Hello,

We rent bench equipment to university and test laboratories and repair it all in our own workshop. Hand-cranked lab jacks are the item our users complain about most: they lose the height, or they spill while cranking. We want a motorised scissor lab lift instead, 1,000 a year.

The table is a plain 200 x 200 mm face and carries 10 kg. Our written set-ups use table heights from 169 to 388 mm above the bench, to the nearest millimetre, so the lift has to cover that range. A full rise should take no more than 60 seconds. Expect about 20 full lifts a day.

The table must hold its height with the power off, for days if need be. It moves only while the user holds a hand control, up or down, and stops at both ends by itself. Users often have glassware above the table, so the upper end must be adjustable to any height down to 320 mm.

It runs on 24 V DC from our stock adapters, which have a 5.5 x 2.1 mm barrel plug. The drive may be rated at 30 W at most.

Bench space is short. Cable and hand control aside, the lift should stand within 230 mm wide and 260 mm deep. One person carries it between rooms, so keep it under 7 kg. It works indoors; the table and base are wiped daily with water and ethanol.

Our technicians should be able to change a dead motor or a worn drive part with hand tools, without taking the lifting linkage apart.

Regards,
Equipment manager

---

**1. Loads: the start of the lift and the jam**

The load is 98 N. Table, upper links and half of the drive add about 27 N, so the scissors lift W = 125 N. Two cases size the parts: the lowest table, where flat links need the most pull, and a jam under a shelf near the top, where the links turn most of the drive's pull into lift.

**2. Two stages under a 200 mm table**

The travel is 219 mm. One stage of 168 mm links rises less than 168 mm, and longer links would stick out past the table. Two stages between 14 and 63 degrees give 2 x 168 x (sin 63.3° - sin 14.0°) = 219 mm. The links are S355, 19 x 4 mm.

**3. Pull the middle pivots together**

Two screws draw a rear crossbar toward a front one. The pull is 2W / tan 14° = 1,000 N; I take 1,100 N with friction. A screw in the base would need the same pull, but the base brackets would have to take it. Here it closes between the two bars, and the brackets carry only vertical load.

One central screw would bend the bars by 550 N x 70 mm = 38.5 N m. Two screws 61 mm apart bring that to 22 N m and keep the bars parallel. At the rear bar's weakest section, through the nut seat, this is about 100 MPa. That bar is 18 mm square 42CrMo4; the front one is 20 mm C45.

**4. A thread that holds without a brake**

Tr12x2 has a lead angle of 3.3 degrees. Even at a friction of 0.10 the friction angle is 5.9 degrees, so the load cannot turn the screws.

With a friction of 0.20, both screws need 1,100 N x 5.5 mm x tan 15° = 1.6 N m. The 30:18 belt reduction leaves 1.0 N m at the motor, before belt and bearing losses. The 24 V, 30 W planetary gearmotor is rated at 1.5 N m. At 90 rpm the screws turn at 54 rpm and close the bars at 1.8 mm/s.

Each screw pulls through a pinned collar and a 10 x 18 mm thrust ball bearing on the front bar. The bronze nuts see 550 N on about 225 mm² of thread, or 2.4 MPa.

**5. One belt, at the front**

A 305 mm HTD 5M belt runs in a triangle over both screws and the motor, so the screws cannot get out of step. Gears of the same ratio would need idlers or wheels in two planes: meshing directly, the screws' two wheels would be 69.5 mm across on centres 61 mm apart. All three pulleys overhang at the front, where the belt comes off once the guard is away. The motor plate is slotted: it rises about 6 mm to free the belt and is pulled down to tension it.

**6. Tall brackets below, low ones above**

The motor hangs 46.5 mm below the screws. With the lower pivots 68.5 mm above the bench, the motor plate clears the base by 22 mm at the lowest table and by 12.6 mm at the metal stop. Base brackets as low as the table's would put the plate into the base. The upper pivots sit 19.5 mm under the table face, which leaves 2 mm between the link ends and the table's stud tips.

**7. Trays instead of plates**

Two solid 6 mm steel plates would weigh 1.9 kg each and bring the lift to nearly 9 kg. Trays drawn from 1.5 mm stainless 304 weigh about 0.5 kg each. Table and base share the draw tool.

**8. Pivots that neither bind nor rattle**

Every pivot has 0.9 mm of side room, filled by a wave washer. This takes up the tolerance of rolled sheet, so no link needs machining on its faces. The sliding ends run on 7.94 mm rods, with bronze rollers in 12 mm slots.

**9. What a jam does**

The board limits the motor's current, so it gives 1.6 N m at most. At a friction of 0.10 the screws then pull 3.0 kN. At the highest table that becomes 3.0 x tan 63.3° / 2 = 3.0 kN upward. The slides stand almost under the table's centre there and take 1.6 kN a side if the shelf meets the table's middle.
- Links: 1.6 kN x cos 63.3° x 84 mm on 223 mm³ = 270 MPa, plus about 30 MPa from the push along the link; S355 yields at 355.
- Rods: 1.6 kN x 17.25 mm on 49 mm³ = 560 MPa, which calls for quenched and tempered 42CrMo4.
- Rear crossbar: about 280 MPa.

**10. Ends of travel**

Two limit switches slide in a slot of the right base bracket and are tripped by the lower slide's bush. Each is bridged by a diode, so the motor can always run back. Metal stops lie about 2 mm of stroke beyond: the slot ends below, pinned collars on the screws above. The hand switch is a reversing rocker that springs to off.

**11. The motor's lead**

It follows the links through five clips and flexes only in two free bows, 59 and 108 mm long. For the 3.5 mm lead I estimate a radius of 13 mm at the tightest; its flexing life is still to be tested.

**Making, at 1,000 a year**
- Trays: drawn, pierced, polished.
- Brackets: laser-cut 304, one bend, so only flat profiles and one radius.
- Links: laser-cut, then reamed in a jig; blackened.
- Guard and motor plate: laser-cut, the guard folded with open corners; powder coated.
- Bushes, rings, collars, rods, rivets, rollers: turned from bar; the flanges of the screw bushes are then milled and drilled.
- Crossbars: sawn and turned; the paired seats are finished in one set-up.
- Lead screws and nuts: turned and threaded, then milled.
- Nut plates for the switches: laser-cut, then drilled and tapped. Limit board: 1.6 mm FR4, etched and soldered.
- Bought: gearmotor, pulleys, belt, thrust bearings, switches, feet, wave washers, connectors, hand switch.

**Assembly**
1. Fit the board and clips to the right bracket; screw both brackets through the base into the feet.
2. Pin the stop collars on the lead screws; slide the bronze bushes into the front crossbar, screw them down, and fit lead screws, thrust bearings and collars to it.
3. Add the motor on its plate, then the rear crossbar and nuts.
4. Clip the lead to its link, fit the links and set the crossing rivets.
5. Fit pulleys, belt and guard; put the pivot and slide bushes in the link ends with their wave washers, and press on the keeper rings.
6. Lower the linkage between the brackets; fit pivots, rod and switches.
7. Fit the table in the same way, plug in, set the switches, grease, and cycle with 10 kg.

For a new belt, two screws free the guard. A key then passes between the large pulleys to the plate's middle screw. Each nut comes off rearward after two M4 screws, one at a time with the table propped. The motor leaves forward with its plate, once the large pulleys are off and the lead is unplugged and unclipped.

**Check against the brief**
- Table 200 x 200 mm, plain: met.
- Heights 169 to 388 mm: 169.4 to 388.2 by nominal sizes. Both ends are to be tested, as 0.1 mm of switch position moves the table by 0.8 mm at the lower end. The switch slot therefore runs on by 1 mm at each end: the switches can be set out as far as 160.9 and 389.2 mm, which leaves 1 mm to the metal stops. Stopping on the millimetre is missed near the bottom: at 14 mm/s a millimetre passes in 0.07 s, too fast for a thumb. The board must start each press at a creep, whose speed and length have to be worked out.
- 10 kg: met by calculation, 1.0 of 1.5 N m at the lowest table.
- Full rise in 60 s: met by calculation, 87.5 / 1.8 = 49 s without the creep, which may add 11 s at most.
- 20 lifts a day: nut and belt life to be tested.
- Holds without power: met, 3.3 against 5.9 degrees.
- Moves only while held, stops at both ends: met as far as rocker and switches cut the current. The motor has no brake, so its run-on, which must end within the 1 mm of stroke that is left before the metal stops when the switches are set furthest out, has to be worked out.
- Upper end down to 320 mm: met; the switch slides back 46 mm, and its wires allow 60.
- 24 V, 5.5 x 2.1 plug, 30 W: met.
- 230 x 260 mm: 200 x 233 at the lower metal stop without the bellows; to be worked out with it.
- Under 7 kg: 6.0 kg by estimate without bellows and load cells; to be weighed with them.
- Wiping: met for table, base and brackets. The blackened linkage, the open, greased drive and the bare limit board above the base must stay dry.
- Repairs: met for motor, belt and nuts; to be tested for the lead screws, whose pins must be driven out in place, and for the screw bushes, which come out after them. Pressed bushes would need the front crossbar out. These are a sliding fit, each held by one M3 screw through its flange, and leave rearward: with the table at 236 mm the bars stand 132 mm apart, enough for a 20.5 mm bush and a short screwdriver.

Weak spots, none of them accepted:
- A jam near the top can dent the table sheet, may bend the bracket feet, and will crush glass. Against the table's rear edge it puts 3.0 x 182 / 75.5 / 2 = 3.6 kN on each slide, which bends the rods and links. The upper switch has to be set. Load cells in the feet must cut the rise when the table meets something, at a force to be worked out.
- Above about 381 mm the table's centre lies behind its slides, so the play in the front pivots can change sides and the table can rock slightly: 0.06 mm in the pivots above and below makes 2 x 0.06 x 200 / 75.5 = 0.3 mm across the table. These pivots need a closer fit, unless you tell us that your glassware bears this.
- The crossings are riveted, so a worn link means drilling. Whether that suits your workshop is still to be asked; if not, the crossings need screwed pins.
- The scissors and the belt are open to fingers; releasing the rocker is the only protection. A bellows must shut them off and keep the wet cloth from drive and board, yet leave the upper switch in reach and come off with hand tools for repairs; its fit within 230 x 260 mm and 7 kg has to be worked out.

**To do next**

None of these changes is in the model below, and all hold up its release:
1. Lay out the bellows; prove the load cells on glassware.
2. Work out the creep and the motor's run-on, add the creep to the board and try both at the lowest table.
3. Ask about the rocking and the riveted crossings; if they do not suit, give the front pivots a closer fit and the crossings screwed pins.

design.py (build123d, millimetres) builds the pieces and their assembly, and ends with product, the parts list, where each made piece names the folder of its shop programs. Its other words: bodies: what moves as one, the first standing still; joins: how the copies of a body hold; joints: a tree, each at 0 in the pose drawn; stops: copies that meet at the end of a range; loops: pins that close a linkage; couples: gears, screws, belts and cables; followers: pushed along until they touch; cables: drawn only; order: each copy with the way it comes from, and how far; show: about six seconds of the product at work; along: threaded on before the wire is fixed; in_place: wound, tied or threaded where it sits; carries: the load of its use; yearly: how many are made in a year; spec: the ratings, loads, sizes and flows of such a product; lead: screwed in along its way; drives: what moves each axis; tools: tool points with their payload; tolerances: datums, sizes and fits that matter, by piece. Part 1 of 2:

FILE: design.py
"""Motorised two-stage scissor lab lift: 200 x 200 table, 169 to 388 high, 10 kg."""
from math import asin, atan2, cos, degrees, hypot, pi, radians, sin, sqrt, tan

from build123d import *

# Table and base: drawn trays, skirt down
TABLE, TRAY_H, TRAY_CORNER = 200, 6, 7.5
TRAY_T, TRAY_BEND = 1.5, 1
FIX_X, FIX_Y = 64.5, 79
BASE_Z = 17
FOOT_TOP, FOOT_SOLE, FOOT_H = 31, 27, BASE_Z - TRAY_T
FOOT_INSERT_D, FOOT_INSERT_H = 12, 10
M3_CLEAR, M4_CLEAR, M5_CLEAR, M8_CLEAR = 3.4, 4.5, 5.5, 8.4
STUD_HOLE = 5  # for M5 clinch studs
STUD_L, TABLE_NUT_H = 8, 2.5  # the tips stay 2 above the swing of the upper links

# Linkage
LINK_L, LINK_W, LINK_T = 168, 19, 4
LINK_EYE, LINK_CENTRE = 11, 8  # reamed H7
PIVOT_Y, PIVOT_Z, TABLE_OVER_PIVOT = -82, 68.5, 19.5
SPAN, SPAN_LOW, SPAN_HIGH = 150.8, 163, 75.5  # links at 26, 14 and 63 degrees; table 236, 169 and 388 high
RISE = sqrt(LINK_L**2 - SPAN**2)
CROSS_Y, REAR_Y = PIVOT_Y + SPAN / 2, PIVOT_Y + SPAN
MID_Z, UPPER_Z = PIVOT_Z + RISE, PIVOT_Z + 2 * RISE
TOP_Z = UPPER_Z + TABLE_OVER_PIVOT
BAR_HALF = 65.5  # the rivet heads pass inside the limit switches' nut plates
SHIM_T = 0.5
# A wave washer at every pivot presses its one or two links against a flat face with 45 to 60 N, so they neither bind nor rattle.
# Its gap can close by 0.65 before it is flat, which takes sheet of 4.3 in both links of a pair, and open by 0.4 before it is free.
WAVES, WAVE_FREE, WAVE_GAP, WAVE_D, WASHER_PLAY = 3, 1.3, 0.9, 15, 0.2
WAVE_SIZES = ((LINK_EYE + WASHER_PLAY, 0.25), (LINK_CENTRE + WASHER_PLAY, 0.2))  # bore and strip, at the ends and at the crossings
LINK_ROOM, PAIR_ROOM = LINK_T + WAVE_GAP, 2 * LINK_T + SHIM_T + WAVE_GAP
INNER_X = BAR_HALF
SHIM_X = INNER_X + LINK_T
OUTER_X = SHIM_X + SHIM_T
OUTER_FACE_X = OUTER_X + LINK_T
RUN_FIT, END_PLAY = 0.06, 0.2
PIN_D = LINK_EYE - RUN_FIT
LEAD_IN = 0.3

# Brackets
BRACKET_X, BRACKET_L, BRACKET_T, BRACKET_BEND, BRACKET_FOOT = 86, 193, 2.5, 2.5, 28
BRACKET_CORNER, FOOT_CORNER = 5, 1.5
BASE_BRACKET_H, TABLE_BRACKET_H = 74.5, 33.5
WALL_X = BRACKET_X - BRACKET_T
SLOT_W, SLOT_FRONT, SLOT_REAR = 12, -9, 83  # the rear ends of the four guide slots are the lower stop
SWITCH_Z, SWITCH_SLOT_W = 83.5, 3

# Bushes, slides and rivets
BUSH_D, BUSH_BORE, BUSH_SPIGOT = 16, 8.1, LINK_ROOM
SHORT_BUSH_L, LONG_BUSH_L = WALL_X - OUTER_X, WALL_X - INNER_X
UPPER_SLIDE_BUSH_L, LOWER_SLIDE_BUSH_L = SHORT_BUSH_L - END_PLAY, LONG_BUSH_L - END_PLAY
KEEPER_D, KEEPER_L = 14, 4
KEEPER_BORE, KEEPER_PRESS = 10, 0.035
SLIDE_BORE, SLOT_PLAY, ROLL_PLAY = 8, 0.2, 0.1
SLIDER_D, SLIDER_L = SLOT_W - SLOT_PLAY, BRACKET_T + 2 * END_PLAY - ROLL_PLAY  # it rolls on the rod
ROD_D, ROD_L, ROD_SHOULDER, ROD_CHAMFER = SLIDE_BORE - RUN_FIT, 190, BRACKET_X + END_PLAY, 0.7  # 5/16 inch bright bar
# The rod's nuts are tightened to 5 N m: 4.2 kN, or 240 MPa between the square shoulder and the hardened washer.
ROD_THREAD = 6  # a size under the rod, so that washer and nut stop on a shoulder
RIVET_HEAD_D, RIVET_HEAD_H, RIVET_D = 12, 1.2, LINK_CENTRE - RUN_FIT
RIVET_GRIP = PAIR_ROOM
RIVET_TAIL_D, RIVET_SET_D, RIVET_SET_H = 5.1, 7.5, 1.6
BIG_WASHER_D, BIG_WASHER_T, ROD_WASHER_T, LOCK_WASHER_T, M5_WASHER_T = 22, 1.6, 2, 2, 1

# Crossbars
FRONT_BAR, REAR_BAR, BAR_EDGE = 20, 18, 0.5
JOURNAL_L = PAIR_ROOM
JOURNAL_TAP, JOURNAL_DRILL = 7.5, 9  # M6
PLATE_SCREW_X = 61.5
PLATE_SCREWS = (-PLATE_SCREW_X, 0, PLATE_SCREW_X)  # the middle one holds the motor plate without the guard
BAR_FACE_Y = PIVOT_Y - FRONT_BAR / 2

# Lead screws and nuts: ISO 2904 Tr12x2, right hand
SCREW_X, SCREW_D, LEAD, FLANK = 30.5, 12, 2, 15
SCREW_ROOT, NUT_BORE, NUT_ROOT = 9.5, 10, 12.5
SCREW_GROOVE, NUT_GROOVE = 0.7, 0.7  # widths at the root
SCREW_Y, SCREW_L, THREAD_L, RELIEF_W, RELIEF_D = -125.5, 227.5, 108, 4, 9.3
SHAFT_D, SHAFT_FLATS, FLAT_L, SHAFT_CHAMFER = 10, 7, 16, 0.5
SHAFT_FIT = RUN_FIT
MOTOR_FIT = 0.03
SLEEVE_D, SLEEVE_L, SLEEVE_FLANGE_D, SLEEVE_FLANGE_W, SLEEVE_FLANGE_T = 13, 19, 29, 16, 1.5
SLEEVE_SCREW_X = 11  # M3, outboard of the lead screw, clear of the motor lead's clip
SHOULDER = PIVOT_Y + FRONT_BAR / 2 + SLEEVE_FLANGE_T + END_PLAY - SCREW_Y
THRUST_D, THRUST_H, THRUST_RING = 18, 5.5, 1.5  # F10-18M
COLLAR_D, COLLAR_L, CROSS_PIN_D = 18, 7.5, 3
COLLAR_Y = BAR_FACE_Y - THRUST_H - COLLAR_L
CROSS_PIN_AT = COLLAR_Y + COLLAR_L / 2 - SCREW_Y
STOP_BORE = 12.1  # slides over the bar as drawn
OVERRUN = 2  # of the rear crossbar, from the upper limit to the stop collars
STOP_AT = PIVOT_Y + SPAN_HIGH - OVERRUN - REAR_BAR / 2 - COLLAR_L - SCREW_Y
STOP_PIN_AT = STOP_AT + COLLAR_L / 2
NUT_PILOT_D, NUT_PILOT_L, NUT_FLANGE_D, NUT_FLANGE_T, NUT_BOSS_D, NUT_L = 15, 3, 34, 5, 16, 15
NUT_SCREW_X, SCREW_PASS, NUT_CHAMFER, NUT_SEAT_DEPTH, NUT_TAP, NUT_DRILL = 12.5, 13, 1, 3.5, 9, 11.5
NUT_Y = REAR_Y + REAR_BAR / 2 - NUT_PILOT_L
SCREW_TURN = (SCREW_Y + SCREW_L - NUT_Y + LEAD / 2) % LEAD * 360 / LEAD

BELT_PITCH, BELT_TEETH, BELT_W, BELT_CORD, BELT_BACK = 5, 61, 12, 0.57, 1
TOOTH_H, TOOTH_R, GROOVE_R, GROOVE_EDGE = 2.06, 1.45, 1.6, 0.5
LARGE = dict(teeth=30, flange=53, boss=38, set_screw=5, set_pitch=0.8, set_l=12, fit=SHAFT_FIT)
SMALL = dict(teeth=18, flange=34, boss=21, set_screw=4, set_pitch=0.7, set_l=6, fit=MOTOR_FIT)
PULLEY_FACE, FLANGE_T, FLARE_W, FLARE_H, BOSS_H, BORE_CHAMFER = 14, 1.5, 2.5, 0.5, 2, 0.7
PULLEY_L = PULLEY_FACE + 2 * (FLANGE_T + BOSS_H)
PULLEY_Y = COLLAR_Y - PULLEY_L / 2
SET_SCREW_WAYS = ((1, 0, 0), (0, -1, 0))
RATIO = LARGE["teeth"] / SMALL["teeth"]

# Gearmotor, motor plate and guard
MOTOR_DROP, MOTOR_D, MOTOR_PILOT, MOTOR_PCD, MOTOR_TURN = 46.5, 46, 28, 38, 110
GEAR_FLANGE_D, GEAR_FLANGE_L, GEAR_RING_L, ADAPTER_L, CAN_L = 43, 12, 36, 12, 75
MOTOR_BEARING_D, MOTOR_BEARING_DEPTH = 24, 0.6
MOTOR_Z = MID_Z - MOTOR_DROP
MOTOR_BOLT_X, GROMMET_TURN, GROMMET_R, GROMMET_D, GROMMET_L, GROMMET_FROM_END = 15, 120, 25, 6, 10, 13
PLATE_T, PLATE_W, PLATE_UP, PLATE_DOWN, TONGUE_W, TONGUE_DOWN, PLATE_CORNER = 2.5, 135, 16, 20, 59, 70, 4
TENSION_UP, TENSION_DOWN, PILOT_PLAY = 2, 11.5, 0.5
THRUST_WINDOW, WINDOW_UP, WINDOW_DOWN = 19, 1, 6  # the plate rises until the belt lifts over the small flange
GUARD_T, GUARD_BEND, GUARD_W, GUARD_REACH, GUARD_UP, GUARD_LIP = 1.5, 1.5, 135, 34, 29, 6.5
GUARD_LEG_X, GUARD_LEG_DOWN = 49, 10
GUARD_RELIEF = 0.5  # open corners between the folds
GUARD_Y = BAR_FACE_Y - PLATE_T

# Limit switches: each is clamped flat between the wall and a nut plate by two M2 screws at 0.1 N m
SWITCH_L, SWITCH_T, SWITCH_UP, SWITCH_DOWN, SWITCH_TAG, TAG_H = 12.8, 5.8, 2, 4.5, 5, 3
SWITCH_PITCH, SWITCH_HOLE, SWITCH_SCREW = 6.5, 2.1, 2
NUT_PLATE_L, NUT_PLATE_W, NUT_PLATE_T, NUT_PLATE_CORNER = 12.5, 6, 1.5, 1
SWITCH_X = WALL_X - SWITCH_T / 2  # links and rivet heads pass inside switch, nut plate and screw tips, wherever they are set
LEVER_AT, LEVER_L, LEVER_W, LEVER_T, NOSE_R = (-5.5, -5.3), 8, 4, 0.3, 1.5
LEVER_FREE, LEVER_TRIP, LEVER_SWING = 24, 12, 28  # degrees
# The lever's round nose trips on the slide bush's 32 degree flank, 1.5 under its crest; the crest passes without bottoming the lever.
NOSE_ALONG, NOSE_Z = LEVER_AT[0] + LEVER_L * cos(radians(LEVER_TRIP)), SWITCH_Z + LEVER_AT[1] - LEVER_L * sin(radians(LEVER_TRIP))
TRIP_BEFORE = sqrt((BUSH_D / 2 + NOSE_R) ** 2 - (NOSE_Z - PIVOT_Z) ** 2) - NOSE_ALONG
TOP_SWITCH_Y, BOTTOM_SWITCH_Y = PIVOT_Y + SPAN_HIGH - TRIP_BEFORE, PIVOT_Y + SPAN_LOW + TRIP_BEFORE
# The slot runs on past each switch's outer screw: a switch can be set that much further out than drawn, and still trips 1 before the metal stop.
SWITCH_SPARE = 1
SLOT_PAST_SWITCH = SWITCH_SPARE + (SWITCH_PITCH + SWITCH_SCREW - SWITCH_SLOT_W) / 2
SWITCH_SLOT_FRONT, SWITCH_SLOT_REAR = TOP_SWITCH_Y - SLOT_PAST_SWITCH, BOTTOM_SWITCH_Y + SLOT_PAST_SWITCH

# Limit board, wiring and hand switch
BOARD_L, BOARD_W, BOARD_T, BOARD_CORNER, BOARD_HOLE, BOARD_HOLES = 62, 22, 1.6, 1, 3.2, 54
BOARD_Y, BOARD_Z, STANDOFF_H, STANDOFF_TAP = 41, 45.5, 6, 5
BOARD_X = WALL_X - STANDOFF_H
SOCKETS = dict(supply=dict(x=-16.5, ways=2), limits=dict(x=0, ways=4), motor=dict(x=16.5, ways=3))  # no plug fits another's socket
SOCKET_ROW, SOCKET_PITCH, PIN_HOLE, PLUG_TOP = -6, 2.5, 1, 9.8
CLIP_FROM_BOARD, CLIP_Z, CLIP_REACH, CLIP_W, CLIP_T = 49, 43, 9, 8, 1
CABLE_CLIP_BORE, LEAD_CLIP_BORE = 4.8, 3.2  # they squeeze the supply cable by 0.2 and the motor's lead by 0.3
SUPPLY_D, MOTOR_LEAD_D, WIRE_D, SIGNAL_D = 5, 3.5, 1.4, 1.3
SHEATH_PAST_CLIP, WIRE_RISER = 9, 15.5
CORD_TIE_SIZE, LEAD_TIE_SIZE, TIE_T = (2.5, (4.5, 4.5, 4.5)), (3.6, (6.5, 8, 6.5)), 1  # width of the strap, and the head
# The motor's lead is clipped to the back of the front crossbar, to posts on the right lower strut, and to the lead post in front of the board.
BAR_CLIP_X, BAR_CLIP_DROP, BAR_CLIP_TAP, BAR_CLIP_DRILL = 16, 2, 6, 8  # M3; inboard of the right screw, so that the lead has room to turn
STRUT_POSTS = ((-34, 6, 190), (49, 6, -20), (57.5, -5.5, -110))  # behind the crossing, above the centre line, and the turn of the clip
LEAD_POST_H, LEAD_POST_FLATS, LEAD_POST_STUD, LEAD_POST_TURN = 12, 5.5, 6, -135
BOW_TROUGH, BOW_CREST, BOW_NOSE = (60.5, 32, 60.5), (60.5, -8, 75.5), (61, -27, 58)  # the lead's slack between the strut and the lead post
HAND_SWITCH_AT, HAND_SWITCH, BOOT_L = (283, 114), (60, 32, 22), 8

BOTTOM = (Align.CENTER, Align.CENTER, Align.MIN)
TOP = (Align.CENTER, Align.CENTER, Align.MAX)
SIDES = (1, -1)
CORNERS = [(sx * FIX_X, sy * FIX_Y) for sy in (-1, 1) for sx in SIDES]


def half_section(points):
    """The (r, z) outline of a round piece, for revolving about Z."""
    with BuildSketch(Plane.XZ) as section:
        with BuildLine():
            Polyline(*points, close=True)
        make_face()
    return section.sketch


def tube_outline(bore, outside, length, lead=LEAD_IN):
    r, R = bore / 2, outside / 2
    return [(r + lead, 0), (R - lead, 0), (R, lead), (R, length - lead), (R - lead, length), (r + lead, length), (r, length - lead), (r, lead)]


def angle_section(plane, along, up, t, bend):
    """A folded strip: its outer corner at the plane's origin, its legs along +x and +y."""
    with BuildSketch(plane) as section:
        Polygon((0, 0), (along, 0), (along, t), (t, t), (t, up), (0, up), align=None)
        fillet(section.vertices().sort_by_distance((0, 0))[0], bend + t)
        fillet(section.vertices().sort_by_distance((t, t))[0], bend)
    return section.sketch


def groove_turn(root_r, open_r, root_w):
    """One turn of a trapezoidal groove; at +X its middle starts at z = 0."""
    open_w = root_w + 2 * abs(open_r - root_r) * tan(radians(FLANK))
    section = half_section([(root_r, -root_w / 2), (open_r, -open_w / 2), (open_r, open_w / 2), (root_r, root_w / 2)])
    with BuildPart(mode=Mode.PRIVATE) as turn:
        with BuildLine() as path:
            Helix(LEAD, LEAD, root_r)
        sweep(section, path.line, is_frenet=True)
    return turn.part


# ---- Frame ----

def tray_form(inset=0, depth=TRAY_H):
    """The tray as a solid block, or with an inset the room under it."""
    with BuildPart(mode=Mode.PRIVATE) as form:
        with BuildSketch(Plane.XY.offset(-depth)):
            RectangleRounded(TABLE - 2 * inset, TABLE - 2 * inset, TRAY_CORNER - inset)
        extrude(amount=depth - inset)
        fillet(form.edges().group_by(Axis.Z)[-1], TRAY_BEND + TRAY_T - inset)
    return form.part


def tray(hole):
    outside, room = tray_form(), tray_form(TRAY_T)
    with BuildPart() as piece:
        add(outside)
        add(room, mode=Mode.SUBTRACT)
        with Locations(*CORNERS):
            Hole(hole / 2)
    return piece.part


def make_base():
    return tray(M5_CLEAR)


def make_table():
    return tray(STUD_HOLE)


def bracket(inward, height, pivot, switch_slot=False):
    """An angle with its heel on the Y axis, its wall up and its foot toward inward x."""
    with BuildPart() as piece:
        extrude(angle_section(Plane.XZ, BRACKET_FOOT, height, BRACKET_T, BRACKET_BEND), BRACKET_L / 2, both=True)
        fillet(piece.edges().filter_by(Axis.X).group_by(Axis.Z)[-1], BRACKET_CORNER)
        fillet(piece.edges().filter_by(Axis.Z).group_by(Axis.X)[-1], FOOT_CORNER)
        with BuildSketch(Plane.YZ):
            with Locations((PIVOT_Y, pivot)):
                Circle(M8_CLEAR / 2)
            with Locations(((SLOT_FRONT + SLOT_REAR) / 2, pivot)):
                SlotCenterToCenter(SLOT_REAR - SLOT_FRONT, SLOT_W)
            if switch_slot:
                with Locations(((SWITCH_SLOT_FRONT + SWITCH_SLOT_REAR) / 2, SWITCH_Z - BASE_Z)):
                    SlotCenterToCenter(SWITCH_SLOT_REAR - SWITCH_SLOT_FRONT, SWITCH_SLOT_W)
        extrude(amount=BRACKET_T, mode=Mode.SUBTRACT)
        with Locations((BRACKET_X - FIX_X, -FIX_Y), (BRACKET_X - FIX_X, FIX_Y)):
            Hole(M5_CLEAR / 2)
        if inward < 0:
            mirror(about=Plane.YZ, mode=Mode.REPLACE)
    return piece.part


BRACKETS = {
    "right_base_bracket": (-1, BASE_BRACKET_H, PIVOT_Z - BASE_Z, True),
    "left_base_bracket": (1, BASE_BRACKET_H, PIVOT_Z - BASE_Z),
    "right_table_bracket": (1, TABLE_BRACKET_H, TABLE_OVER_PIVOT - TRAY_T),
    "left_table_bracket": (-1, TABLE_BRACKET_H, TABLE_OVER_PIVOT - TRAY_T),
}


def make_right_base_bracket():
    return bracket(*BRACKETS["right_base_bracket"])


def make_left_base_bracket():
    return bracket(*BRACKETS["left_base_bracket"])


def make_right_table_bracket():
    return bracket(*BRACKETS["right_table_bracket"])


def make_left_table_bracket():
    return bracket(*BRACKETS["left_table_bracket"])


# ---- Linkage ----

def make_link():
    with BuildPart() as piece:
        with BuildSketch():
            SlotCenterToCenter(LINK_L, LINK_W)
        extrude(amount=LINK_T)
        with GridLocations(LINK_L, 0, 2, 1):
            Hole(LINK_EYE / 2)
        Hole(LINK_CENTRE / 2)
    return piece.part


def pivot_bush(length):
    """The spigot, from z = 0, carries the link and its wave washer; the nut bears on the spigot's end and leaves both free."""
    r, pin, R, c = BUSH_BORE / 2, PIN_D / 2, BUSH_D / 2, LEAD_IN
    with BuildPart() as piece:
        revolve(half_section([(r, 0), (pin - c, 0), (pin, c), (pin, BUSH_SPIGOT), (R - c, BUSH_SPIGOT), (R, BUSH_SPIGOT + c),
                              (R, length - c), (R - c, length), (r + c, length), (r, length - c)]), Axis.Z)
    return piece.part


def make_short_bush():
    return pivot_bush(SHORT_BUSH_L)


def make_long_bush():
    return pivot_bush(LONG_BUSH_L)


def slide_bush(length):
    """It runs on the rod. The link and its wave washer lie on its spigot, from z = 0."""
    r, seat, pin, R, c = SLIDE_BORE / 2, (KEEPER_BORE + KEEPER_PRESS) / 2, PIN_D / 2, BUSH_D / 2, LEAD_IN
    with BuildPart() as piece:
        revolve(half_section([(r, c - KEEPER_L), (r + c, -KEEPER_L), (seat - c, -KEEPER_L), (seat, c - KEEPER_L), (seat, 0), (pin, 0), (pin, BUSH_SPIGOT),
                              (R - c, BUSH_SPIGOT), (R, BUSH_SPIGOT + c), (R, length - c), (R - c, length), (r + c, length), (r, length - c)]), Axis.Z)
    return piece.part


def make_lower_slide_bush():
    return slide_bush(LOWER_SLIDE_BUSH_L)


def make_upper_slide_bush():
    return slide_bush(UPPER_SLIDE_BUSH_L)


def make_keeper_ring():
    with BuildPart() as piece:
        revolve(half_section(tube_outline(KEEPER_BORE, KEEPER_D, KEEPER_L)), Axis.Z)
    return piece.part


def make_slider():
    with BuildPart() as piece:
        revolve(half_section(tube_outline(SLIDE_BORE, SLIDER_D, SLIDER_L)), Axis.Z)
    return piece.part


def make_slide_rod():
    """Centred on z = 0; its square shoulders hold the washers clear of the brackets and leave the sliders free to roll."""
    R, r, end, c = ROD_D / 2, ROD_THREAD / 2, ROD_L / 2, ROD_CHAMFER
    half = [(R, ROD_SHOULDER), (r, ROD_SHOULDER), (r, end - c), (r - c, end), (0, end)]
    with BuildPart() as piece:
        revolve(half_section(half + [(x, -z) for x, z in reversed(half)]), Axis.Z)
    return piece.part


def rivet(tail):
    """A shoulder rivet, its head under z = 0; tail is its outline beyond the shoulder."""
    R, r, c = RIVET_HEAD_D / 2, RIVET_D / 2, LEAD_IN
    with BuildPart() as piece:
        revolve(half_section([(0, -RIVET_HEAD_H), (R - c, -RIVET_HEAD_H), (R, c - RIVET_HEAD_H), (R, 0), (r, 0),
                              (r, RIVET_GRIP - c), (r - c, RIVET_GRIP), (RIVET_TAIL_D / 2, RIVET_GRIP), *tail]), Axis.Z)
    return piece.part


def make_rivet():
    seat, R = RIVET_GRIP + M5_WASHER_T, RIVET_SET_D / 2
    return rivet([(RIVET_TAIL_D / 2, seat), (R, seat), (R, seat + RIVET_SET_H / 2), (R - RIVET_SET_H / 2, seat + RIVET_SET_H), (0, seat + RIVET_SET_H)])


def crossbar(size):
    """Square bar along X, each end turned to a journal for two links, a shim and a wave washer, and tapped M6."""
    end = BAR_HALF + JOURNAL_L
    with BuildPart(mode=Mode.PRIVATE) as bar:
        with BuildSketch(Plane.YZ):
            RectangleRounded(size, size, BAR_EDGE)
        extrude(amount=BAR_HALF, both=True)
        with BuildSketch(Plane.YZ):
            Circle(PIN_D / 2)
        extrude(amount=end, both=True)
        ends = bar.edges().group_by(Axis.X)
        chamfer(ends[0] + ends[-1], LEAD_IN)
        with Locations(*(Plane((s * end, 0, 0), z_dir=(s, 0, 0)) for s in SIDES)):
            Hole(6 / 2, JOURNAL_TAP)
            Hole(5 / 2, JOURNAL_DRILL)
    return bar.part


def make_front_crossbar():
    bar = crossbar(FRONT_BAR)
    with BuildPart() as piece:
        add(bar)
        with Locations(Plane.XZ.offset(-FRONT_BAR / 2).reverse()):
            with GridLocations(2 * SCREW_X, 0, 2, 1):
                CounterSinkHole(SLEEVE_D / 2, SLEEVE_D / 2 + LEAD_IN, counter_sink_angle=90)
            with Locations(*((x, 0) for x in PLATE_SCREWS)):
                Hole(5 / 2)
            with Locations((BAR_CLIP_X, BAR_CLIP_DROP), *((s * (SCREW_X + SLEEVE_SCREW_X), 0) for s in SIDES)):
                Hole(3 / 2, BAR_CLIP_TAP)
                Hole(2.5 / 2, BAR_CLIP_DRILL)
    return piece.part


def make_rear_crossbar():
    bar = crossbar(REAR_BAR)
    with BuildPart() as piece:
        add(bar)
        with Locations(Plane.XZ.offset(-REAR_BAR / 2).reverse()):
            with GridLocations(2 * SCREW_X, 0, 2, 1):
                CounterBoreHole(SCREW_PASS / 2, NUT_PILOT_D / 2, NUT_SEAT_DEPTH)
                CounterSinkHole(SCREW_PASS / 2, NUT_PILOT_D / 2 + LEAD_IN, counter_sink_angle=90)
                with GridLocations(2 * NUT_SCREW_X, 0, 2, 1):
                    Hole(4 / 2, NUT_TAP)
                    Hole(3.3 / 2, NUT_DRILL)
    return piece.part


# ---- Drive ----

def make_lead_screw():
    r, R, relief, c = (SHAFT_D - SHAFT_FIT) / 2, SCREW_D / 2, RELIEF_D / 2, SHAFT_CHAMFER
    start, run = SCREW_L - THREAD_L, (SCREW_D - RELIEF_D) / 2
    turn = groove_turn(SCREW_ROOT / 2, R + 0.2, SCREW_GROOVE)
    with BuildPart() as piece:
        revolve(half_section([(0, 0), (r - c, 0), (r, c), (r, SHOULDER), (R, SHOULDER), (R, start - RELIEF_W), (relief, start - RELIEF_W),
                              (relief, start), (R, start), (R, SCREW_L - run), (relief, SCREW_L), (0, SCREW_L)]), Axis.Z)
        with Locations(*((0, 0, SCREW_L - k * LEAD) for k in range(THREAD_L // LEAD + 2))):
            add(turn, mode=Mode.SUBTRACT)
        with GridLocations(SHAFT_FLATS + SHAFT_D, 0, 2, 1):
            Box(SHAFT_D, SHAFT_D, FLAT_L, align=BOTTOM, mode=Mode.SUBTRACT)
        with Locations(*(Plane((0, 0, z), z_dir=(1, 0, 0)) for z in (CROSS_PIN_AT, STOP_PIN_AT))):
            Cylinder(CROSS_PIN_D / 2, COLLAR_D, mode=Mode.SUBTRACT)
    return piece.part


def make_lead_nut():
    r, pilot, flange, boss, c = NUT_BORE / 2, (NUT_PILOT_D - RUN_FIT) / 2, NUT_FLANGE_D / 2, NUT_BOSS_D / 2, LEAD_IN
    back = NUT_PILOT_L + NUT_FLANGE_T
    turn = groove_turn(NUT_ROOT / 2, r - 0.2, NUT_GROOVE)
    with BuildPart() as piece:
        revolve(half_section([(r + NUT_CHAMFER, 0), (pilot - c, 0), (pilot, c), (pilot, NUT_PILOT_L), (flange, NUT_PILOT_L), (flange, back), (boss, back),
                              (boss, NUT_L - c), (boss - c, NUT_L), (r + NUT_CHAMFER, NUT_L), (r, NUT_L - NUT_CHAMFER), (r, NUT_CHAMFER)]), Axis.Z)
        with Locations(*((0, 0, k * LEAD) for k in range(-1, NUT_L // LEAD + 1))):
            add(turn, mode=Mode.SUBTRACT)
        Box(2 * NUT_FLANGE_D, REAR_BAR, NUT_L, align=BOTTOM, mode=Mode.INTERSECT)
        with GridLocations(2 * NUT_SCREW_X, 0, 2, 1):
            Hole(M4_CLEAR / 2)
    return piece.part


def make_screw_bush():
    """It slides into the front crossbar from the rear; its flange is milled on three sides and has one screw."""
    r, R, flange, c = SHAFT_D / 2, (SLEEVE_D - RUN_FIT) / 2, SLEEVE_FLANGE_D / 2, LEAD_IN
    with BuildPart() as piece:
        revolve(half_section([(r + c, -SLEEVE_FLANGE_T), (flange, -SLEEVE_FLANGE_T), (flange, 0), (R, 0), (R, SLEEVE_L - 1), (R - c, SLEEVE_L),
                              (r + c, SLEEVE_L), (r, SLEEVE_L - c), (r, c - SLEEVE_FLANGE_T)]), Axis.Z)
        with Locations((-SLEEVE_FLANGE_W / 2, 0, -SLEEVE_FLANGE_T)):
            Box(SLEEVE_FLANGE_D, SLEEVE_FLANGE_W, SLEEVE_FLANGE_T + SLEEVE_L, align=(Align.MIN, Align.CENTER, Align.MIN), mode=Mode.INTERSECT)
        with Locations((SLEEVE_SCREW_X, 0)):
            Hole(M3_CLEAR / 2)
    return piece.part


def pinned_collar(bore):
    with BuildPart() as piece:
        revolve(half_section(tube_outline(bore, COLLAR_D, COLLAR_L)), Axis.Z)
        with Locations(Plane((0, 0, COLLAR_L / 2), z_dir=(1, 0, 0))):
            Hole(CROSS_PIN_D / 2)
    return piece.part


def make_collar():
    return pinned_collar(SHAFT_D)


def make_stop_collar():
    """The upper stop: the rear crossbar meets it, so a stall loads the screw and not the links."""
    return pinned_collar(STOP_BORE)


def make_motor_plate():
    with BuildPart() as piece:
        with BuildSketch() as outline:
            with Locations((0, PLATE_UP)):
                Rectangle(PLATE_W, PLATE_UP + PLATE_DOWN, align=(Align.CENTER, Align.MAX))
                Rectangle(TONGUE_W, PLATE_UP + TONGUE_DOWN, align=(Align.CENTER, Align.MAX))
            fillet(outline.vertices(), PLATE_CORNER)
        extrude(amount=PLATE_T)
        with BuildSketch():
            with Locations(*((s * SCREW_X, (WINDOW_UP - WINDOW_DOWN) / 2) for s in SIDES)):
                SlotCenterToCenter(WINDOW_UP + WINDOW_DOWN, THRUST_WINDOW, rotation=90)
            with Locations(*((x, (TENSION_UP - TENSION_DOWN) / 2) for x in PLATE_SCREWS)):
                SlotCenterToCenter(TENSION_UP + TENSION_DOWN, M5_CLEAR, rotation=90)
            with Locations((0, -MOTOR_DROP)):
                Circle((MOTOR_PILOT + PILOT_PLAY) / 2)
                with PolarLocations(MOTOR_PCD / 2, 4):
                    Circle(M4_CLEAR / 2)
        extrude(amount=PLATE_T, mode=Mode.SUBTRACT)
    return piece.part


def make_guard():
    """A hood with a lip at the front and at each side, on two legs whose backs lie in y = 0."""
    fold, half = GUARD_T + GUARD_BEND, GUARD_W / 2
    corner = fold + GUARD_RELIEF
    leg_w, side_l = half - corner - GUARD_LEG_X, GUARD_REACH - 2 * corner
    with BuildPart() as piece:
        with Locations((0, -GUARD_REACH / 2, GUARD_UP)):
            Box(GUARD_W - 2 * corner, GUARD_REACH - 2 * corner, GUARD_T, align=TOP)
        front = Plane((0, -GUARD_REACH, GUARD_UP), (0, 1, 0), (-1, 0, 0))
        extrude(angle_section(front, corner, GUARD_LIP, GUARD_T, GUARD_BEND), half - corner, both=True)
        with Locations((0, GUARD_T / 2 - GUARD_REACH, GUARD_UP - GUARD_LIP)):
            Box(GUARD_W, GUARD_T, GUARD_LIP - corner, align=BOTTOM)
        for s in SIDES:
            side = Plane((s * half, -GUARD_REACH / 2, GUARD_UP), (-s, 0, 0), (0, -s, 0))
            extrude(angle_section(side, corner, GUARD_LIP, GUARD_T, GUARD_BEND), side_l / 2, both=True)
            leg = Plane((s * (GUARD_LEG_X + leg_w / 2), 0, GUARD_UP), (0, -1, 0), (1, 0, 0))
            extrude(angle_section(leg, corner, GUARD_UP + GUARD_LEG_DOWN, GUARD_T, GUARD_BEND), leg_w / 2, both=True)
            with Locations((s * (half - corner / 2), -GUARD_T / 2, -GUARD_LEG_DOWN)):
                Box(corner, GUARD_T, GUARD_UP + GUARD_LEG_DOWN - corner, align=BOTTOM)
        with Locations(Plane.XZ):
            with GridLocations(2 * PLATE_SCREW_X, 0, 2, 1):
                Hole(M5_CLEAR / 2)
    return piece.part


# ---- Limits ----

def make_nut_plate():
    with BuildPart() as piece:
        with BuildSketch():
            RectangleRounded(NUT_PLATE_L, NUT_PLATE_W, NUT_PLATE_CORNER)
        extrude(amount=NUT_PLATE_T)
        with GridLocations(SWITCH_PITCH, 0, 2, 1):
            Hole(SWITCH_SCREW / 2)
    return piece.part


def make_limit_board():
    with BuildPart() as piece:
        with BuildSketch():
            RectangleRounded(BOARD_L, BOARD_W, BOARD_CORNER)
        extrude(amount=BOARD_T)
        with GridLocations(BOARD_HOLES, 0, 2, 1):
            Hole(BOARD_HOLE / 2)
        for socket in SOCKETS.values():
            with Locations((socket["x"], SOCKET_ROW)):
                with GridLocations(SOCKET_PITCH, 0, socket["ways"], 1):
                    Hole(PIN_HOLE / 2)
    return piece.part


# ---- Bought parts ----

def ring(bore, outside, t, z=0):
    with BuildPart() as part:
        with Locations((0, 0, z)):
            Cylinder(outside / 2, t, align=BOTTOM)
        Hole(bore / 2)
    return part.part


def cross_recess(head_d, head_h):
    with BuildPart(mode=Mode.PRIVATE) as recess:
        for plane in (Plane.XZ, Plane.YZ):
            with BuildSketch(plane):
                Polygon((-0.27 * head_d, head_h), (-0.08 * head_d, 0.3 * head_h), (0.08 * head_d, 0.3 * head_h), (0.27 * head_d, head_h), align=None)
            extrude(amount=0.055 * head_d, both=True)
    return recess.part


def cross_screw(d, length, head_d, head_h, rim=0.45, flange=None):
    """A pan head with a cross recess; rim is the share of its height that is straight, flange the size of a washer formed on it."""
    recess = cross_recess(head_d, head_h)
    tip, taper = 0.4 * d, 0.1 * d
    with BuildPart() as part:
        with BuildSketch(Plane.XZ):
            with BuildLine():
                Polyline((0, head_h), (0, -length), (tip, -length), (d / 2, taper - length), (d / 2, 0), (head_d / 2, 0), (head_d / 2, rim * head_h))
                SagittaArc((head_d / 2, rim * head_h), (0.25 * head_d, head_h), -0.035 * head_d)
                Line((0.25 * head_d, head_h), (0, head_h))
            make_face()
        revolve(axis=Axis.Z)
        if flange:
            Cylinder(flange[0] / 2, flange[1], align=BOTTOM)
        add(recess, mode=Mode.SUBTRACT)
    return part.part


def hex_screw(d, length, flats, head_h):
    """An indented hexagon head with a cross recess."""
    head, recess = hex_nut(d, flats, head_h), cross_recess(flats, head_h)
    with BuildPart() as part:
        Cylinder(d / 2, length, align=TOP)
        chamfer(part.edges().sort_by(Axis.Z)[0], 0.1 * d)
        add(head)
        Cylinder(0.4 * flats, head_h, align=BOTTOM)
        with Locations((0, 0, head_h)):
            Cylinder(0.38 * flats, 0.4, align=TOP, mode=Mode.SUBTRACT)
        add(recess, mode=Mode.SUBTRACT)
    return part.part


def socket_screw(d, length, key, head_d=0):
    """ISO 4762, or without a head ISO 4026."""
    with BuildPart() as part:
        Cylinder(d / 2, length, align=TOP)
        chamfer(part.edges().sort_by(Axis.Z)[0], 0.12 * d)
        if head_d:
            Cylinder(head_d / 2, d, align=BOTTOM)
            chamfer(part.edges().sort_by(Axis.Z)[-1], 0.09 * d)
        with BuildSketch(Plane.XY.offset(d if head_d else 0)):
            RegularPolygon(key / 2, 6, major_radius=False)
        extrude(amount=-0.5 * d, mode=Mode.SUBTRACT)
    return part.part


def hex_nut(d, flats, h):
    r, R, c = d / 2, flats / sqrt(3), 0.06 * flats
    with BuildPart() as part:
        with BuildSketch():
            RegularPolygon(flats / 2, 6, major_radius=False)
        extrude(amount=h)
        revolve(half_section([(r, 0), (0.49 * flats, 0), (R + 0.1, c), (R + 0.1, h - c), (0.49 * flats, h), (r, h)]), Axis.Z, mode=Mode.INTERSECT)
    return part.part


def clinch_stud():
    with BuildPart() as part:
        Cylinder(STUD_HOLE / 2, STUD_L, align=BOTTOM)
        chamfer(part.edges().sort_by(Axis.Z)[-1], 0.6)
    return part.part


def split_ring(bore, outside, t, gap):
    with BuildPart() as part:
        Cylinder(outside / 2, t, align=BOTTOM)
        Hole(bore / 2)
        Box(outside, gap, t, align=(Align.MIN, Align.CENTER, Align.MIN), mode=Mode.SUBTRACT)
    return part.part


def wave_washer(bore, t):
    """Pressed from its free height into its gap, which it fills from z = 0."""
    steps, swing = 8 * WAVES, (WAVE_GAP - t) / 2
    rims = []
    for d, z in ((bore, 0), (WAVE_D, 0), (WAVE_D, t), (bore, t)):
        points = [Vector(d / 2, 0, z + swing * (1 - cos(2 * pi * WAVES * k / steps))).rotate(Axis.Z, 360 * k / steps) for k in range(steps)]
        rims.append(Edge.make_spline(points, periodic=True, parameters=list(range(steps + 1))))
    with BuildPart() as part:
        add(Solid(Shell([Face.make_surface_from_curves(a, b) for a, b in zip(rims, rims[1:] + rims[:1])])).fix())
    return part.part


def rubber_foot():
    r = FOOT_INSERT_D / 2
    with BuildPart() as part:
        revolve(half_section([(3, 0), (FOOT_SOLE / 2, 0), (FOOT_TOP / 2, FOOT_H), (r, FOOT_H), (r, FOOT_H - FOOT_INSERT_H), (3, FOOT_H - FOOT_INSERT_H)]), Axis.Z)
        fillet(part.edges().group_by(Axis.Z)[0].sort_by(SortBy.LENGTH)[-1], 0.8)
    return part.part


def thrust_race():
    """The shaft washer with the caged balls."""
    with BuildPart() as part:
        revolve(half_section([(SHAFT_D / 2, 0), (THRUST_D / 2 - 0.1, 0), (THRUST_D / 2 - 0.1, THRUST_RING), (THRUST_D / 2 - 0.7, THRUST_RING),
                              (THRUST_D / 2 - 0.7, THRUST_H - THRUST_RING), (SHAFT_D / 2 + 0.7, THRUST_H - THRUST_RING),
                              (SHAFT_D / 2 + 0.7, THRUST_RING), (SHAFT_D / 2, THRUST_RING)]), Axis.Z)
    return part.part


def gearbox_flange():
    with BuildPart() as part:
        Cylinder(GEAR_FLANGE_D / 2, GEAR_FLANGE_L, align=BOTTOM)
        Cylinder(MOTOR_PILOT / 2, PLATE_T, align=TOP)
        Hole(SHAFT_D / 2)
        with Locations((0, 0, -PLATE_T)):
            Cylinder(MOTOR_BEARING_D / 2, MOTOR_BEARING_DEPTH, align=BOTTOM, mode=Mode.SUBTRACT)
        with PolarLocations(MOTOR_PCD / 2, 4):
            Cylinder(4 / 2, 8, align=BOTTOM, mode=Mode.SUBTRACT)
    return part.part


def drum(length, seam=False):
    with BuildPart() as part:
        Cylinder(MOTOR_D / 2, length, align=BOTTOM)
        chamfer(part.edges().filter_by(GeomType.CIRCLE), 0.4)
        if seam:
            with Locations((0, 0, length / 2)):
                Torus(MOTOR_D / 2, 0.4, mode=Mode.SUBTRACT)
    return part.part


def motor_can():
    with BuildPart() as part:
        Cylinder(MOTOR_D / 2, CAN_L, align=BOTTOM)
        fillet(part.edges().sort_by(Axis.Z)[-1], 3)
        chamfer(part.edges().sort_by(Axis.Z)[0], 0.4)
        with Locations((0, 0, CAN_L)):
            Cylinder(7, 3, align=BOTTOM)  # rear bearing
            with GridLocations(2 * MOTOR_BOLT_X, 0, 2, 1):
                Cylinder(3.5, 3, align=BOTTOM)  # heads of the through bolts
        with Locations(GROMMET):
            Cylinder(GROMMET_D / 2, GROMMET_L, align=BOTTOM)  # elbow grommet that turns the lead to the front
    return part.part


def motor_shaft():
    out = BAR_FACE_Y - SCREW_Y
    with BuildPart() as part:
        with Locations((0, 0, -out)):
            Cylinder((SHAFT_D - MOTOR_FIT) / 2, out + GEAR_FLANGE_L - END_PLAY, align=BOTTOM)
            with GridLocations(SHAFT_FLATS + SHAFT_D, 0, 2, 1):
                Box(SHAFT_D, SHAFT_D, FLAT_L, align=BOTTOM, mode=Mode.SUBTRACT)
    return part.part


def pitch_radius(size):
    return size["teeth"] * BELT_PITCH / (2 * pi)


def groove_points(size):
    """Half of a groove about +X: where its rounded edge leaves the rim, where that meets the round floor, and the floor's middle."""
    rim = pitch_radius(size) - BELT_CORD
    y = GROOVE_R + GROOVE_EDGE
    x = sqrt((rim - GROOVE_EDGE) ** 2 - y**2)
    return (x * rim / (rim - GROOVE_EDGE), y * rim / (rim - GROOVE_EDGE)), (x, GROOVE_R), (x - GROOVE_R, 0)


def timing_pulley(size):
    """Centred on z = 0, with a bevelled boss at each end for a flange."""
    r, boss, R, c = SHAFT_D / 2, size["boss"] / 2, pitch_radius(size) - BELT_CORD, BORE_CHAMFER
    face, end = PULLEY_FACE / 2, PULLEY_L / 2
    mouth, flank, floor = groove_points(size)
    other = lambda point: (point[0], -point[1])
    half = [(R, face), (boss, face), (boss, end - BOSS_H), (boss - BOSS_H, end), (r + c, end), (r, end - c)]
    with BuildPart() as part:
        revolve(half_section(half + [(x, -z) for x, z in reversed(half)]), Axis.Z)
        with BuildSketch(mode=Mode.PRIVATE) as groove:
            with BuildLine():
                RadiusArc(mouth, flank, GROOVE_EDGE)
                ThreePointArc(flank, floor, other(flank))
                RadiusArc(other(flank), other(mouth), GROOVE_EDGE)
                Polyline(other(mouth), (R + 1, -mouth[1]), (R + 1, mouth[1]), mouth)
            make_face()
        with BuildSketch():
            with PolarLocations(0, size["teeth"], 180 / size["teeth"]):
                add(groove.sketch)
        extrude(amount=face, both=True, mode=Mode.SUBTRACT)
        for way in SET_SCREW_WAYS:
            with Locations(Plane((0, 0, 0), z_dir=way)):
                Cylinder(size["set_screw"] / 2, R, align=BOTTOM, mode=Mode.SUBTRACT)
    return part.part


def pulley_flange(size):
    """Its rim is flared away from the belt."""
    r, R = size["boss"] / 2, size["flange"] / 2
    with BuildPart() as part:
        revolve(half_section([(r, 0), (R - FLARE_W, 0), (R, FLARE_H), (R, FLARE_H + FLANGE_T), (R - FLARE_W, FLANGE_T), (r, FLANGE_T)]), Axis.Z)
    return part.part


def belt_loop(out):
    """The belt's line, out from its cords: clockwise from the top of the left pulley."""
    big, small = pitch_radius(LARGE), pitch_radius(SMALL)
    leave = -degrees(atan2(SCREW_X, MOTOR_DROP) + asin((big - small) / hypot(SCREW_X, MOTOR_DROP)))
    wheels = [((SCREW_X, 0), big, 90, leave), ((0, -MOTOR_DROP), small, leave, -180 - leave), ((-SCREW_X, 0), big, -180 - leave, -270)]
    arcs = [[Vector(centre) + Vector(r + out, 0).rotate(Axis.Z, a) for a in (start, (start + end) / 2, end)] for centre, r, start, end in wheels]
    with BuildLine(mode=Mode.PRIVATE) as loop:
        for before, arc in zip(arcs[-1:] + arcs, arcs):
            Line(before[-1], arc[0])
            ThreePointArc(*arc)
    return loop.wire()


def timing_belt():
    back, cords, land = (belt_loop(out) for out in (BELT_BACK, 0, -BELT_CORD))
    first = cords.param_at_point((0, pitch_radius(LARGE)))
    spots = [(first + k / BELT_TEETH) % 1 for k in range(BELT_TEETH)]
    inward = 1 if cords.tangent_at(first).X < 0 else -1
    with BuildSketch() as tooth:
        Rectangle(2 * TOOTH_R, BELT_CORD + TOOTH_H, align=(Align.CENTER, Align.MIN))
        fillet(tooth.vertices().group_by(Axis.Y)[-1], TOOTH_R - 0.05)
    with BuildPart() as part:
        with BuildSketch():
            add(Face(back, [land]))
            with Locations(*(Plane(cords.position_at(u), cords.tangent_at(u) * inward, (0, 0, 1)) for u in spots)):
                add(tooth.sketch)
        extrude(amount=BELT_W / 2, both=True)
    return part.part


def switch_body():
    with BuildPart() as part:
        with BuildSketch():
            with Locations((0, (SWITCH_UP - SWITCH_DOWN) / 2)):
                Rectangle(SWITCH_L, SWITCH_UP + SWITCH_DOWN)
            with Locations(LEVER_AT):
                Rectangle(1.8, 1.8)
                Circle(0.5, mode=Mode.SUBTRACT)
            with GridLocations(SWITCH_PITCH, 0, 2, 1):
                Circle(SWITCH_HOLE / 2, mode=Mode.SUBTRACT)
        extrude(amount=SWITCH_T / 2, both=True)
        with Locations((LEVER_AT[0], -SWITCH_DOWN)):
            Box(2, 2, 4.2, align=(Align.CENTER, Align.MAX, Align.CENTER), mode=Mode.SUBTRACT)
        with Locations((0, SWITCH_UP + TAG_H / 2)):
            with GridLocations(SWITCH_TAG, 0, 3, 1):
                Box(1.6, TAG_H, 0.4)
    return part.part


def switch_lever():
    """A strip along +X that ends in a half-round nose."""
    with BuildPart() as part:
        with BuildSketch():
            with Locations((LEVER_L, 0)):
                Circle(NOSE_R)
                Circle(NOSE_R - LEVER_T, mode=Mode.SUBTRACT)
                Rectangle(2 * LEVER_L, LEVER_L, align=(Align.CENTER, Align.MAX), mode=Mode.INTERSECT)
            Rectangle(LEVER_L - NOSE_R + LEVER_T, LEVER_T, align=(Align.MIN, Align.CENTER))
        extrude(amount=LEVER_W / 2, both=True)
        Cylinder(0.47, SWITCH_T)
    return part.part

def xh_socket(ways):
    """JST B2B-XH-A and its longer kin; the two notches in the wall key the plug."""
    row = (ways - 1) * SOCKET_PITCH
    with BuildPart() as part:
        Box(row + 4.9, 5.75, 7, align=BOTTOM)
        with Locations((0, 0, 2)):
            Box(row + 3.3, 4.2, 5, align=BOTTOM, mode=Mode.SUBTRACT)
        with Locations((0, -2.5, 3.5)):
            with GridLocations(row + 1.5, 0, 2, 1):
                Box(1, 1, 3.5, align=BOTTOM, mode=Mode.SUBTRACT)
        with GridLocations(SOCKET_PITCH, 0, ways, 1):
            Box(0.64, 0.64, 3.4, align=TOP)
    return part.part


def xh_plug(ways):
    """JST XHP, in the socket's coordinates."""
    row = (ways - 1) * SOCKET_PITCH
    with BuildPart() as part:
        with Locations((0, 0, 2)):
            Box(row + 3.3, 4.2, PLUG_TOP - 2, align=BOTTOM)
        with Locations((0, -2.4, 3.6)):
            with GridLocations(row + 1.5, 0, 2, 1):
                Box(0.8, 0.8, 4, align=BOTTOM)
        with Locations((0, 0, PLUG_TOP)):
            Box(row + 4.8, 4.2, 1, align=TOP)
    return part.part


def weld_standoff():
    with BuildPart() as part:
        Cylinder(3, STANDOFF_H, align=TOP)
        Hole(3 / 2, STANDOFF_TAP)
    return part.part


def lead_post():
    """A hexagon spacer under z = 0, tapped M3 at the top, with an M3 stud below."""
    with BuildPart() as part:
        with BuildSketch():
            RegularPolygon(LEAD_POST_FLATS / 2, 6, major_radius=False)
        extrude(amount=-LEAD_POST_H)
        Cylinder(3 / 2, LEAD_POST_H + LEAD_POST_STUD, align=TOP)
        Hole(3 / 2, STANDOFF_TAP)
    return part.part


def p_clip(bore):
    loop = (CLIP_REACH, bore / 2 + CLIP_T)
    with BuildPart() as part:
        with BuildSketch(Plane.YZ):
            with Locations(loop):
                Circle(bore / 2 + CLIP_T)
            with Locations((-CLIP_W / 2, 0)):
                Rectangle(CLIP_REACH + CLIP_W / 2 - CLIP_T, BOARD_T, align=Align.MIN)
            with Locations(loop):
                Circle(bore / 2, mode=Mode.SUBTRACT)
        extrude(amount=CLIP_W / 2, both=True)
        Hole(BOARD_HOLE / 2)
    return part.part


def cable_tie(bore, width, head):
    """Drawn tight round a cable's sheath, where it butts against a clip."""
    with BuildPart() as part:
        Cylinder(bore / 2 + TIE_T, width, align=TOP)
        with Locations((0, bore / 2)):
            Box(*head, align=(Align.CENTER, Align.MIN, Align.MAX))
        Hole(bore / 2)
    return part.part


def hand_switch():
    length, width, height = HAND_SWITCH
    with BuildPart() as part:
        Box(length, width, height, align=(Align.MIN, Align.CENTER, Align.MIN))
        fillet(part.edges(), 4)
        with Locations((length / 2, 0, height)):
            Box(30, 20, 2, align=BOTTOM)
        with BuildSketch(Plane((length / 2, 0, height + 2), (1, 0, 0), (0, -1, 0))):
            Polygon((-12, 0), (12, 0), (11, 5), (0, 2.5), (-11, 5), align=None)
        extrude(amount=8, both=True)
        with Locations(Plane((length, 0, height / 2), z_dir=(1, 0, 0))):
            Hole(8 / 2, 14)
        with Locations(Plane((0, 0, height / 2), z_dir=(-1, 0, 0))):
            Cone(SUPPLY_D, SUPPLY_D / 2 + 1, BOOT_L, align=BOTTOM)  # the cable's strain relief
    return part.part


def dc_jack():
    """Panel socket for a 5.5 x 2.1 barrel plug."""
    with BuildPart() as part:
        revolve(half_section([(0, -13), (3.25, -13), (3.25, -8), (4, -8), (4, 0), (5, 0), (5, 2), (2.85, 2), (2.85, -7), (1, -7), (1, 1), (0, 1)]), Axis.Z)
    return part.part


# ---- Places ----

def across(side, x, y, z, out=1):
    """On a crosswise axis, with the piece's Z pointing outward (or inward) on that side."""
    return Location(Plane((side * x, y, z), (0, 1, 0), (side * out, 0, 0)))


def lengthwise(x, y, z, turn=0, way=1):
    """On a front-to-rear axis, with the piece's Z pointing to the rear (or front)."""
    return Location(Plane((x, y, z), (1, 0, 0), (0, way, 0))) * Rotation(0, 0, turn)


def link_place(side, x, stage, slope):
    return Location(Plane((side * (x + LINK_T / 2) - LINK_T / 2, CROSS_Y, PIVOT_Z + (stage + 0.5) * RISE), (0, SPAN, slope * RISE), (1, 0, 0)))


def set_screw_places(hub, size):
    """One bears on a flat, the other on the round of the shaft."""
    tips = zip(SET_SCREW_WAYS, (SHAFT_FLATS / 2, (SHAFT_D - size["fit"]) / 2))
    return [hub * Location(Plane(Vector(way) * (tip + size["set_l"]), z_dir=way)) for way, tip in tips]


def flange_places(hub):
    return [hub * Rotation(turn, 0, 0) * Pos(0, 0, PULLEY_FACE / 2) for turn in (180, 0)]


FIXED = [(s, x, PIVOT_Y, z) for x, z in ((OUTER_X, PIVOT_Z), (INNER_X, UPPER_Z)) for s in SIDES]
SLIDING = [(s, x, REAR_Y, z) for x, z in ((INNER_X, PIVOT_Z), (OUTER_X, UPPER_Z)) for s in SIDES]
MIDDLE = [(s, y, MID_Z) for y in (PIVOT_Y, REAR_Y) for s in SIDES]
CROSSINGS = [(s, CROSS_Y, PIVOT_Z + k * RISE) for k in (0.5, 1.5) for s in SIDES]
BELT_PHASE = degrees(SCREW_X % BELT_PITCH / pitch_radius(LARGE))
SCREWS = [lengthwise(s * SCREW_X, SCREW_Y, MID_Z, SCREW_TURN - s * BELT_PHASE) for s in SIDES]
LARGE_HUBS = [place * Pos(0, 0, PULLEY_Y - SCREW_Y) for place in SCREWS]
SMALL_HUB = lengthwise(0, PULLEY_Y, MOTOR_Z, MOTOR_TURN)
MOTOR = lengthwise(0, BAR_FACE_Y, MOTOR_Z)
CAN = MOTOR * Pos(0, 0, GEAR_FLANGE_L + GEAR_RING_L + ADAPTER_L)
GROMMET = Rotation(0, 0, -GROMMET_TURN) * Pos(GROMMET_R, 0, CAN_L - GROMMET_FROM_END)
SWITCHES = [Location(Plane((SWITCH_X, y, SWITCH_Z), (0, way, 0), (way, 0, 0))) for y, way in ((TOP_SWITCH_Y, -1), (BOTTOM_SWITCH_Y, 1))]
CLAMP_SCREWS = [y + s * SWITCH_PITCH / 2 for y in (TOP_SWITCH_Y, BOTTOM_SWITCH_Y) for s in SIDES]
BOARD = Location(Plane((BOARD_X, BOARD_Y, BOARD_Z), (0, -1, 0), (-1, 0, 0)))
# A post at each end of the board carries a P-clip for a switch's wires, turned toward the wall.
# On top of that the rear one has the supply cable's clip, and the front one the lead post with the last clip of the motor's lead.
POSTS = {way: BOARD * Pos(-way * CLIP_FROM_BOARD, CLIP_Z - BOARD_Z, 0) for way in SIDES}
CLIPS = {way: post * Pos(0, 0, BOARD_T) for way, post in POSTS.items()}
WIRE_CLIPS = {way: clip * Rotation(0, 180, 0) for way, clip in CLIPS.items()}
BOARD_POSTS = [BOARD * Pos(s * BOARD_HOLES / 2, 0, 0) for s in SIDES]
CORD_TIE = lengthwise(*(CLIPS[1] * Pos(CLIP_W / 2 + END_PLAY, CLIP_REACH, CABLE_CLIP_BORE / 2 + CLIP_T)).position)
SOCKET_PLACES = {name: BOARD * Pos(socket["x"], SOCKET_ROW, BOARD_T) for name, socket in SOCKETS.items()}
STRUT, TURNED_OVER = link_place(1, INNER_X, 0, -1), Rotation(180, 0, 0)
BAR_CLIP = lengthwise(BAR_CLIP_X, PIVOT_Y + FRONT_BAR / 2, MID_Z - BAR_CLIP_DROP)
STRUT_CLIPS = [STRUT * Location((along, up, -STANDOFF_H - BOARD_T), turn) for along, up, turn in STRUT_POSTS]
LEAD_POST = CLIPS[-1] * Location((0, 0, LEAD_POST_H), LEAD_POST_TURN)
LEAD_TIE = STRUT_CLIPS[1] * Location((CLIP_W / 2 + END_PLAY, CLIP_REACH, LEAD_CLIP_BORE / 2 + CLIP_T), (0, -90, 0))
CLIP_SCREWS = [*(clip * Pos(0, 0, BOARD_T) for clip in (LEAD_POST, BAR_CLIP)), *(clip * TURNED_OVER for clip in STRUT_CLIPS)]

if __name__ == "__main__":
    link, short_bush, long_bush, crossing_rivet = make_link(), make_short_bush(), make_long_bush(), make_rivet()
    lower_slide_bush, upper_slide_bush, keeper_ring = make_lower_slide_bush(), make_upper_slide_bush(), make_keeper_ring()
    slide_rod, slider = make_slide_rod(), make_slider()
    lead_screw, lead_nut, screw_bush, collar, stop_collar = make_lead_screw(), make_lead_nut(), make_screw_bush(), make_collar(), make_stop_collar()
    large_pulley, large_flange, small_flange = timing_pulley(LARGE), pulley_flange(LARGE), pulley_flange(SMALL)
    foot, foot_insert, stud = rubber_foot(), ring(5, FOOT_INSERT_D, FOOT_INSERT_H), clinch_stud()
    m5_screw, pivot_screw, truss_screw = cross_screw(5, 12, 9.5, 3.7), cross_screw(8, 32, 13, 5, 0.65), cross_screw(6, 6, 10.5, 3.4, 0.4, flange=(14, 1.2))
    clamp_screw, board_screw, plate_screw = cross_screw(SWITCH_SCREW, 10, 4, 1.9, 0.5, flange=(5, 0.5)), cross_screw(3, 6, 5.6, 2.4), hex_screw(5, 12, 8, 3.5)
    motor_screw, nut_screw = socket_screw(4, 8, 3, 7), socket_screw(4, 12, 3, 7)
    large_set, small_set = socket_screw(LARGE["set_screw"], LARGE["set_l"], 2.5), socket_screw(SMALL["set_screw"], SMALL["set_l"], 2)
    m5_nut, rod_nut, m8_nut = hex_nut(5, 8, TABLE_NUT_H), hex_nut(ROD_THREAD, 10, 5.2), hex_nut(8, 13, 6.8)
    big_washer, rod_washer, lock_washer = ring(8.4, BIG_WASHER_D, BIG_WASHER_T), ring(6.4, BIG_WASHER_D, ROD_WASHER_T), split_ring(8.1, 12.7, LOCK_WASHER_T, 0.6)
    m5_washer, nut_plate = ring(5.3, 15, M5_WASHER_T), make_nut_plate()
    pivot_shim, crossing_shim = ring(LINK_EYE + WASHER_PLAY, 18, SHIM_T), ring(LINK_CENTRE + WASHER_PLAY, 16, SHIM_T)
    pivot_wave, crossing_wave = (wave_washer(*size) for size in WAVE_SIZES)
    spring_pin = split_ring(1.8, CROSS_PIN_D, COLLAR_D, 0.3)
    thrust_seat, thrust_balls = ring(SHAFT_D + 0.2, THRUST_D, THRUST_RING), thrust_race()
    switch, lever, standoff, lead_clip = switch_body(), switch_lever(), weld_standoff(), p_clip(LEAD_CLIP_BORE)
    under_table = TOP_Z - TRAY_T
    assembly = Compound(children=[
        Location((0, 0, BASE_Z)) * make_base(),  # Base-1
        Location((BRACKET_X, 0, BASE_Z)) * make_right_base_bracket(),  # Right base bracket-1
        Location((-BRACKET_X, 0, BASE_Z)) * make_left_base_bracket(),  # Left base bracket-1
        *[Location((x, y, 0)) * foot for x, y in CORNERS],  # Foot
        *[Location((x, y, FOOT_H - FOOT_INSERT_H)) * foot_insert for x, y in CORNERS],  # Foot insert
        *[Location((x, y, BASE_Z + BRACKET_T)) * m5_screw for x, y in CORNERS],  # Foot screw
        Location((0, 0, TOP_Z)) * make_table(),  # Table-1
        Location((BRACKET_X, 0, under_table), (0, 180, 0)) * make_right_table_bracket(),  # Right table bracket-1
        Location((-BRACKET_X, 0, under_table), (0, 180, 0)) * make_left_table_bracket(),  # Left table bracket-1
        *[Location((x, y, TOP_Z), (180, 0, 0)) * stud for x, y in CORNERS],  # Table stud
        *[Location((x, y, under_table - BRACKET_T), (180, 0, 0)) * m5_nut for x, y in CORNERS],  # Table nut
        *[link_place(s, x, stage, slope) * link for stage in (0, 1) for x, slope in ((OUTER_X, 1), (INNER_X, -1)) for s in SIDES],  # Link
        *[across(s, OUTER_FACE_X, y, z, -1) * crossing_rivet for s, y, z in CROSSINGS],  # Rivet
        *[across(s, INNER_X, y, z, -1) * crossing_wave for s, y, z in CROSSINGS],  # Crossing wave washer
        *[across(s, INNER_X - WAVE_GAP, y, z, -1) * m5_washer for s, y, z in CROSSINGS],  # Rivet washer
        *[across(s, SHIM_X, y, z) * crossing_shim for s, y, z in CROSSINGS],  # Crossing shim
        *[across(s, SHIM_X, y, z) * pivot_shim for s, y, z in MIDDLE],  # Pivot shim
        *[across(s, OUTER_FACE_X, y, z) * pivot_wave for s, y, z in MIDDLE],  # Wave washer
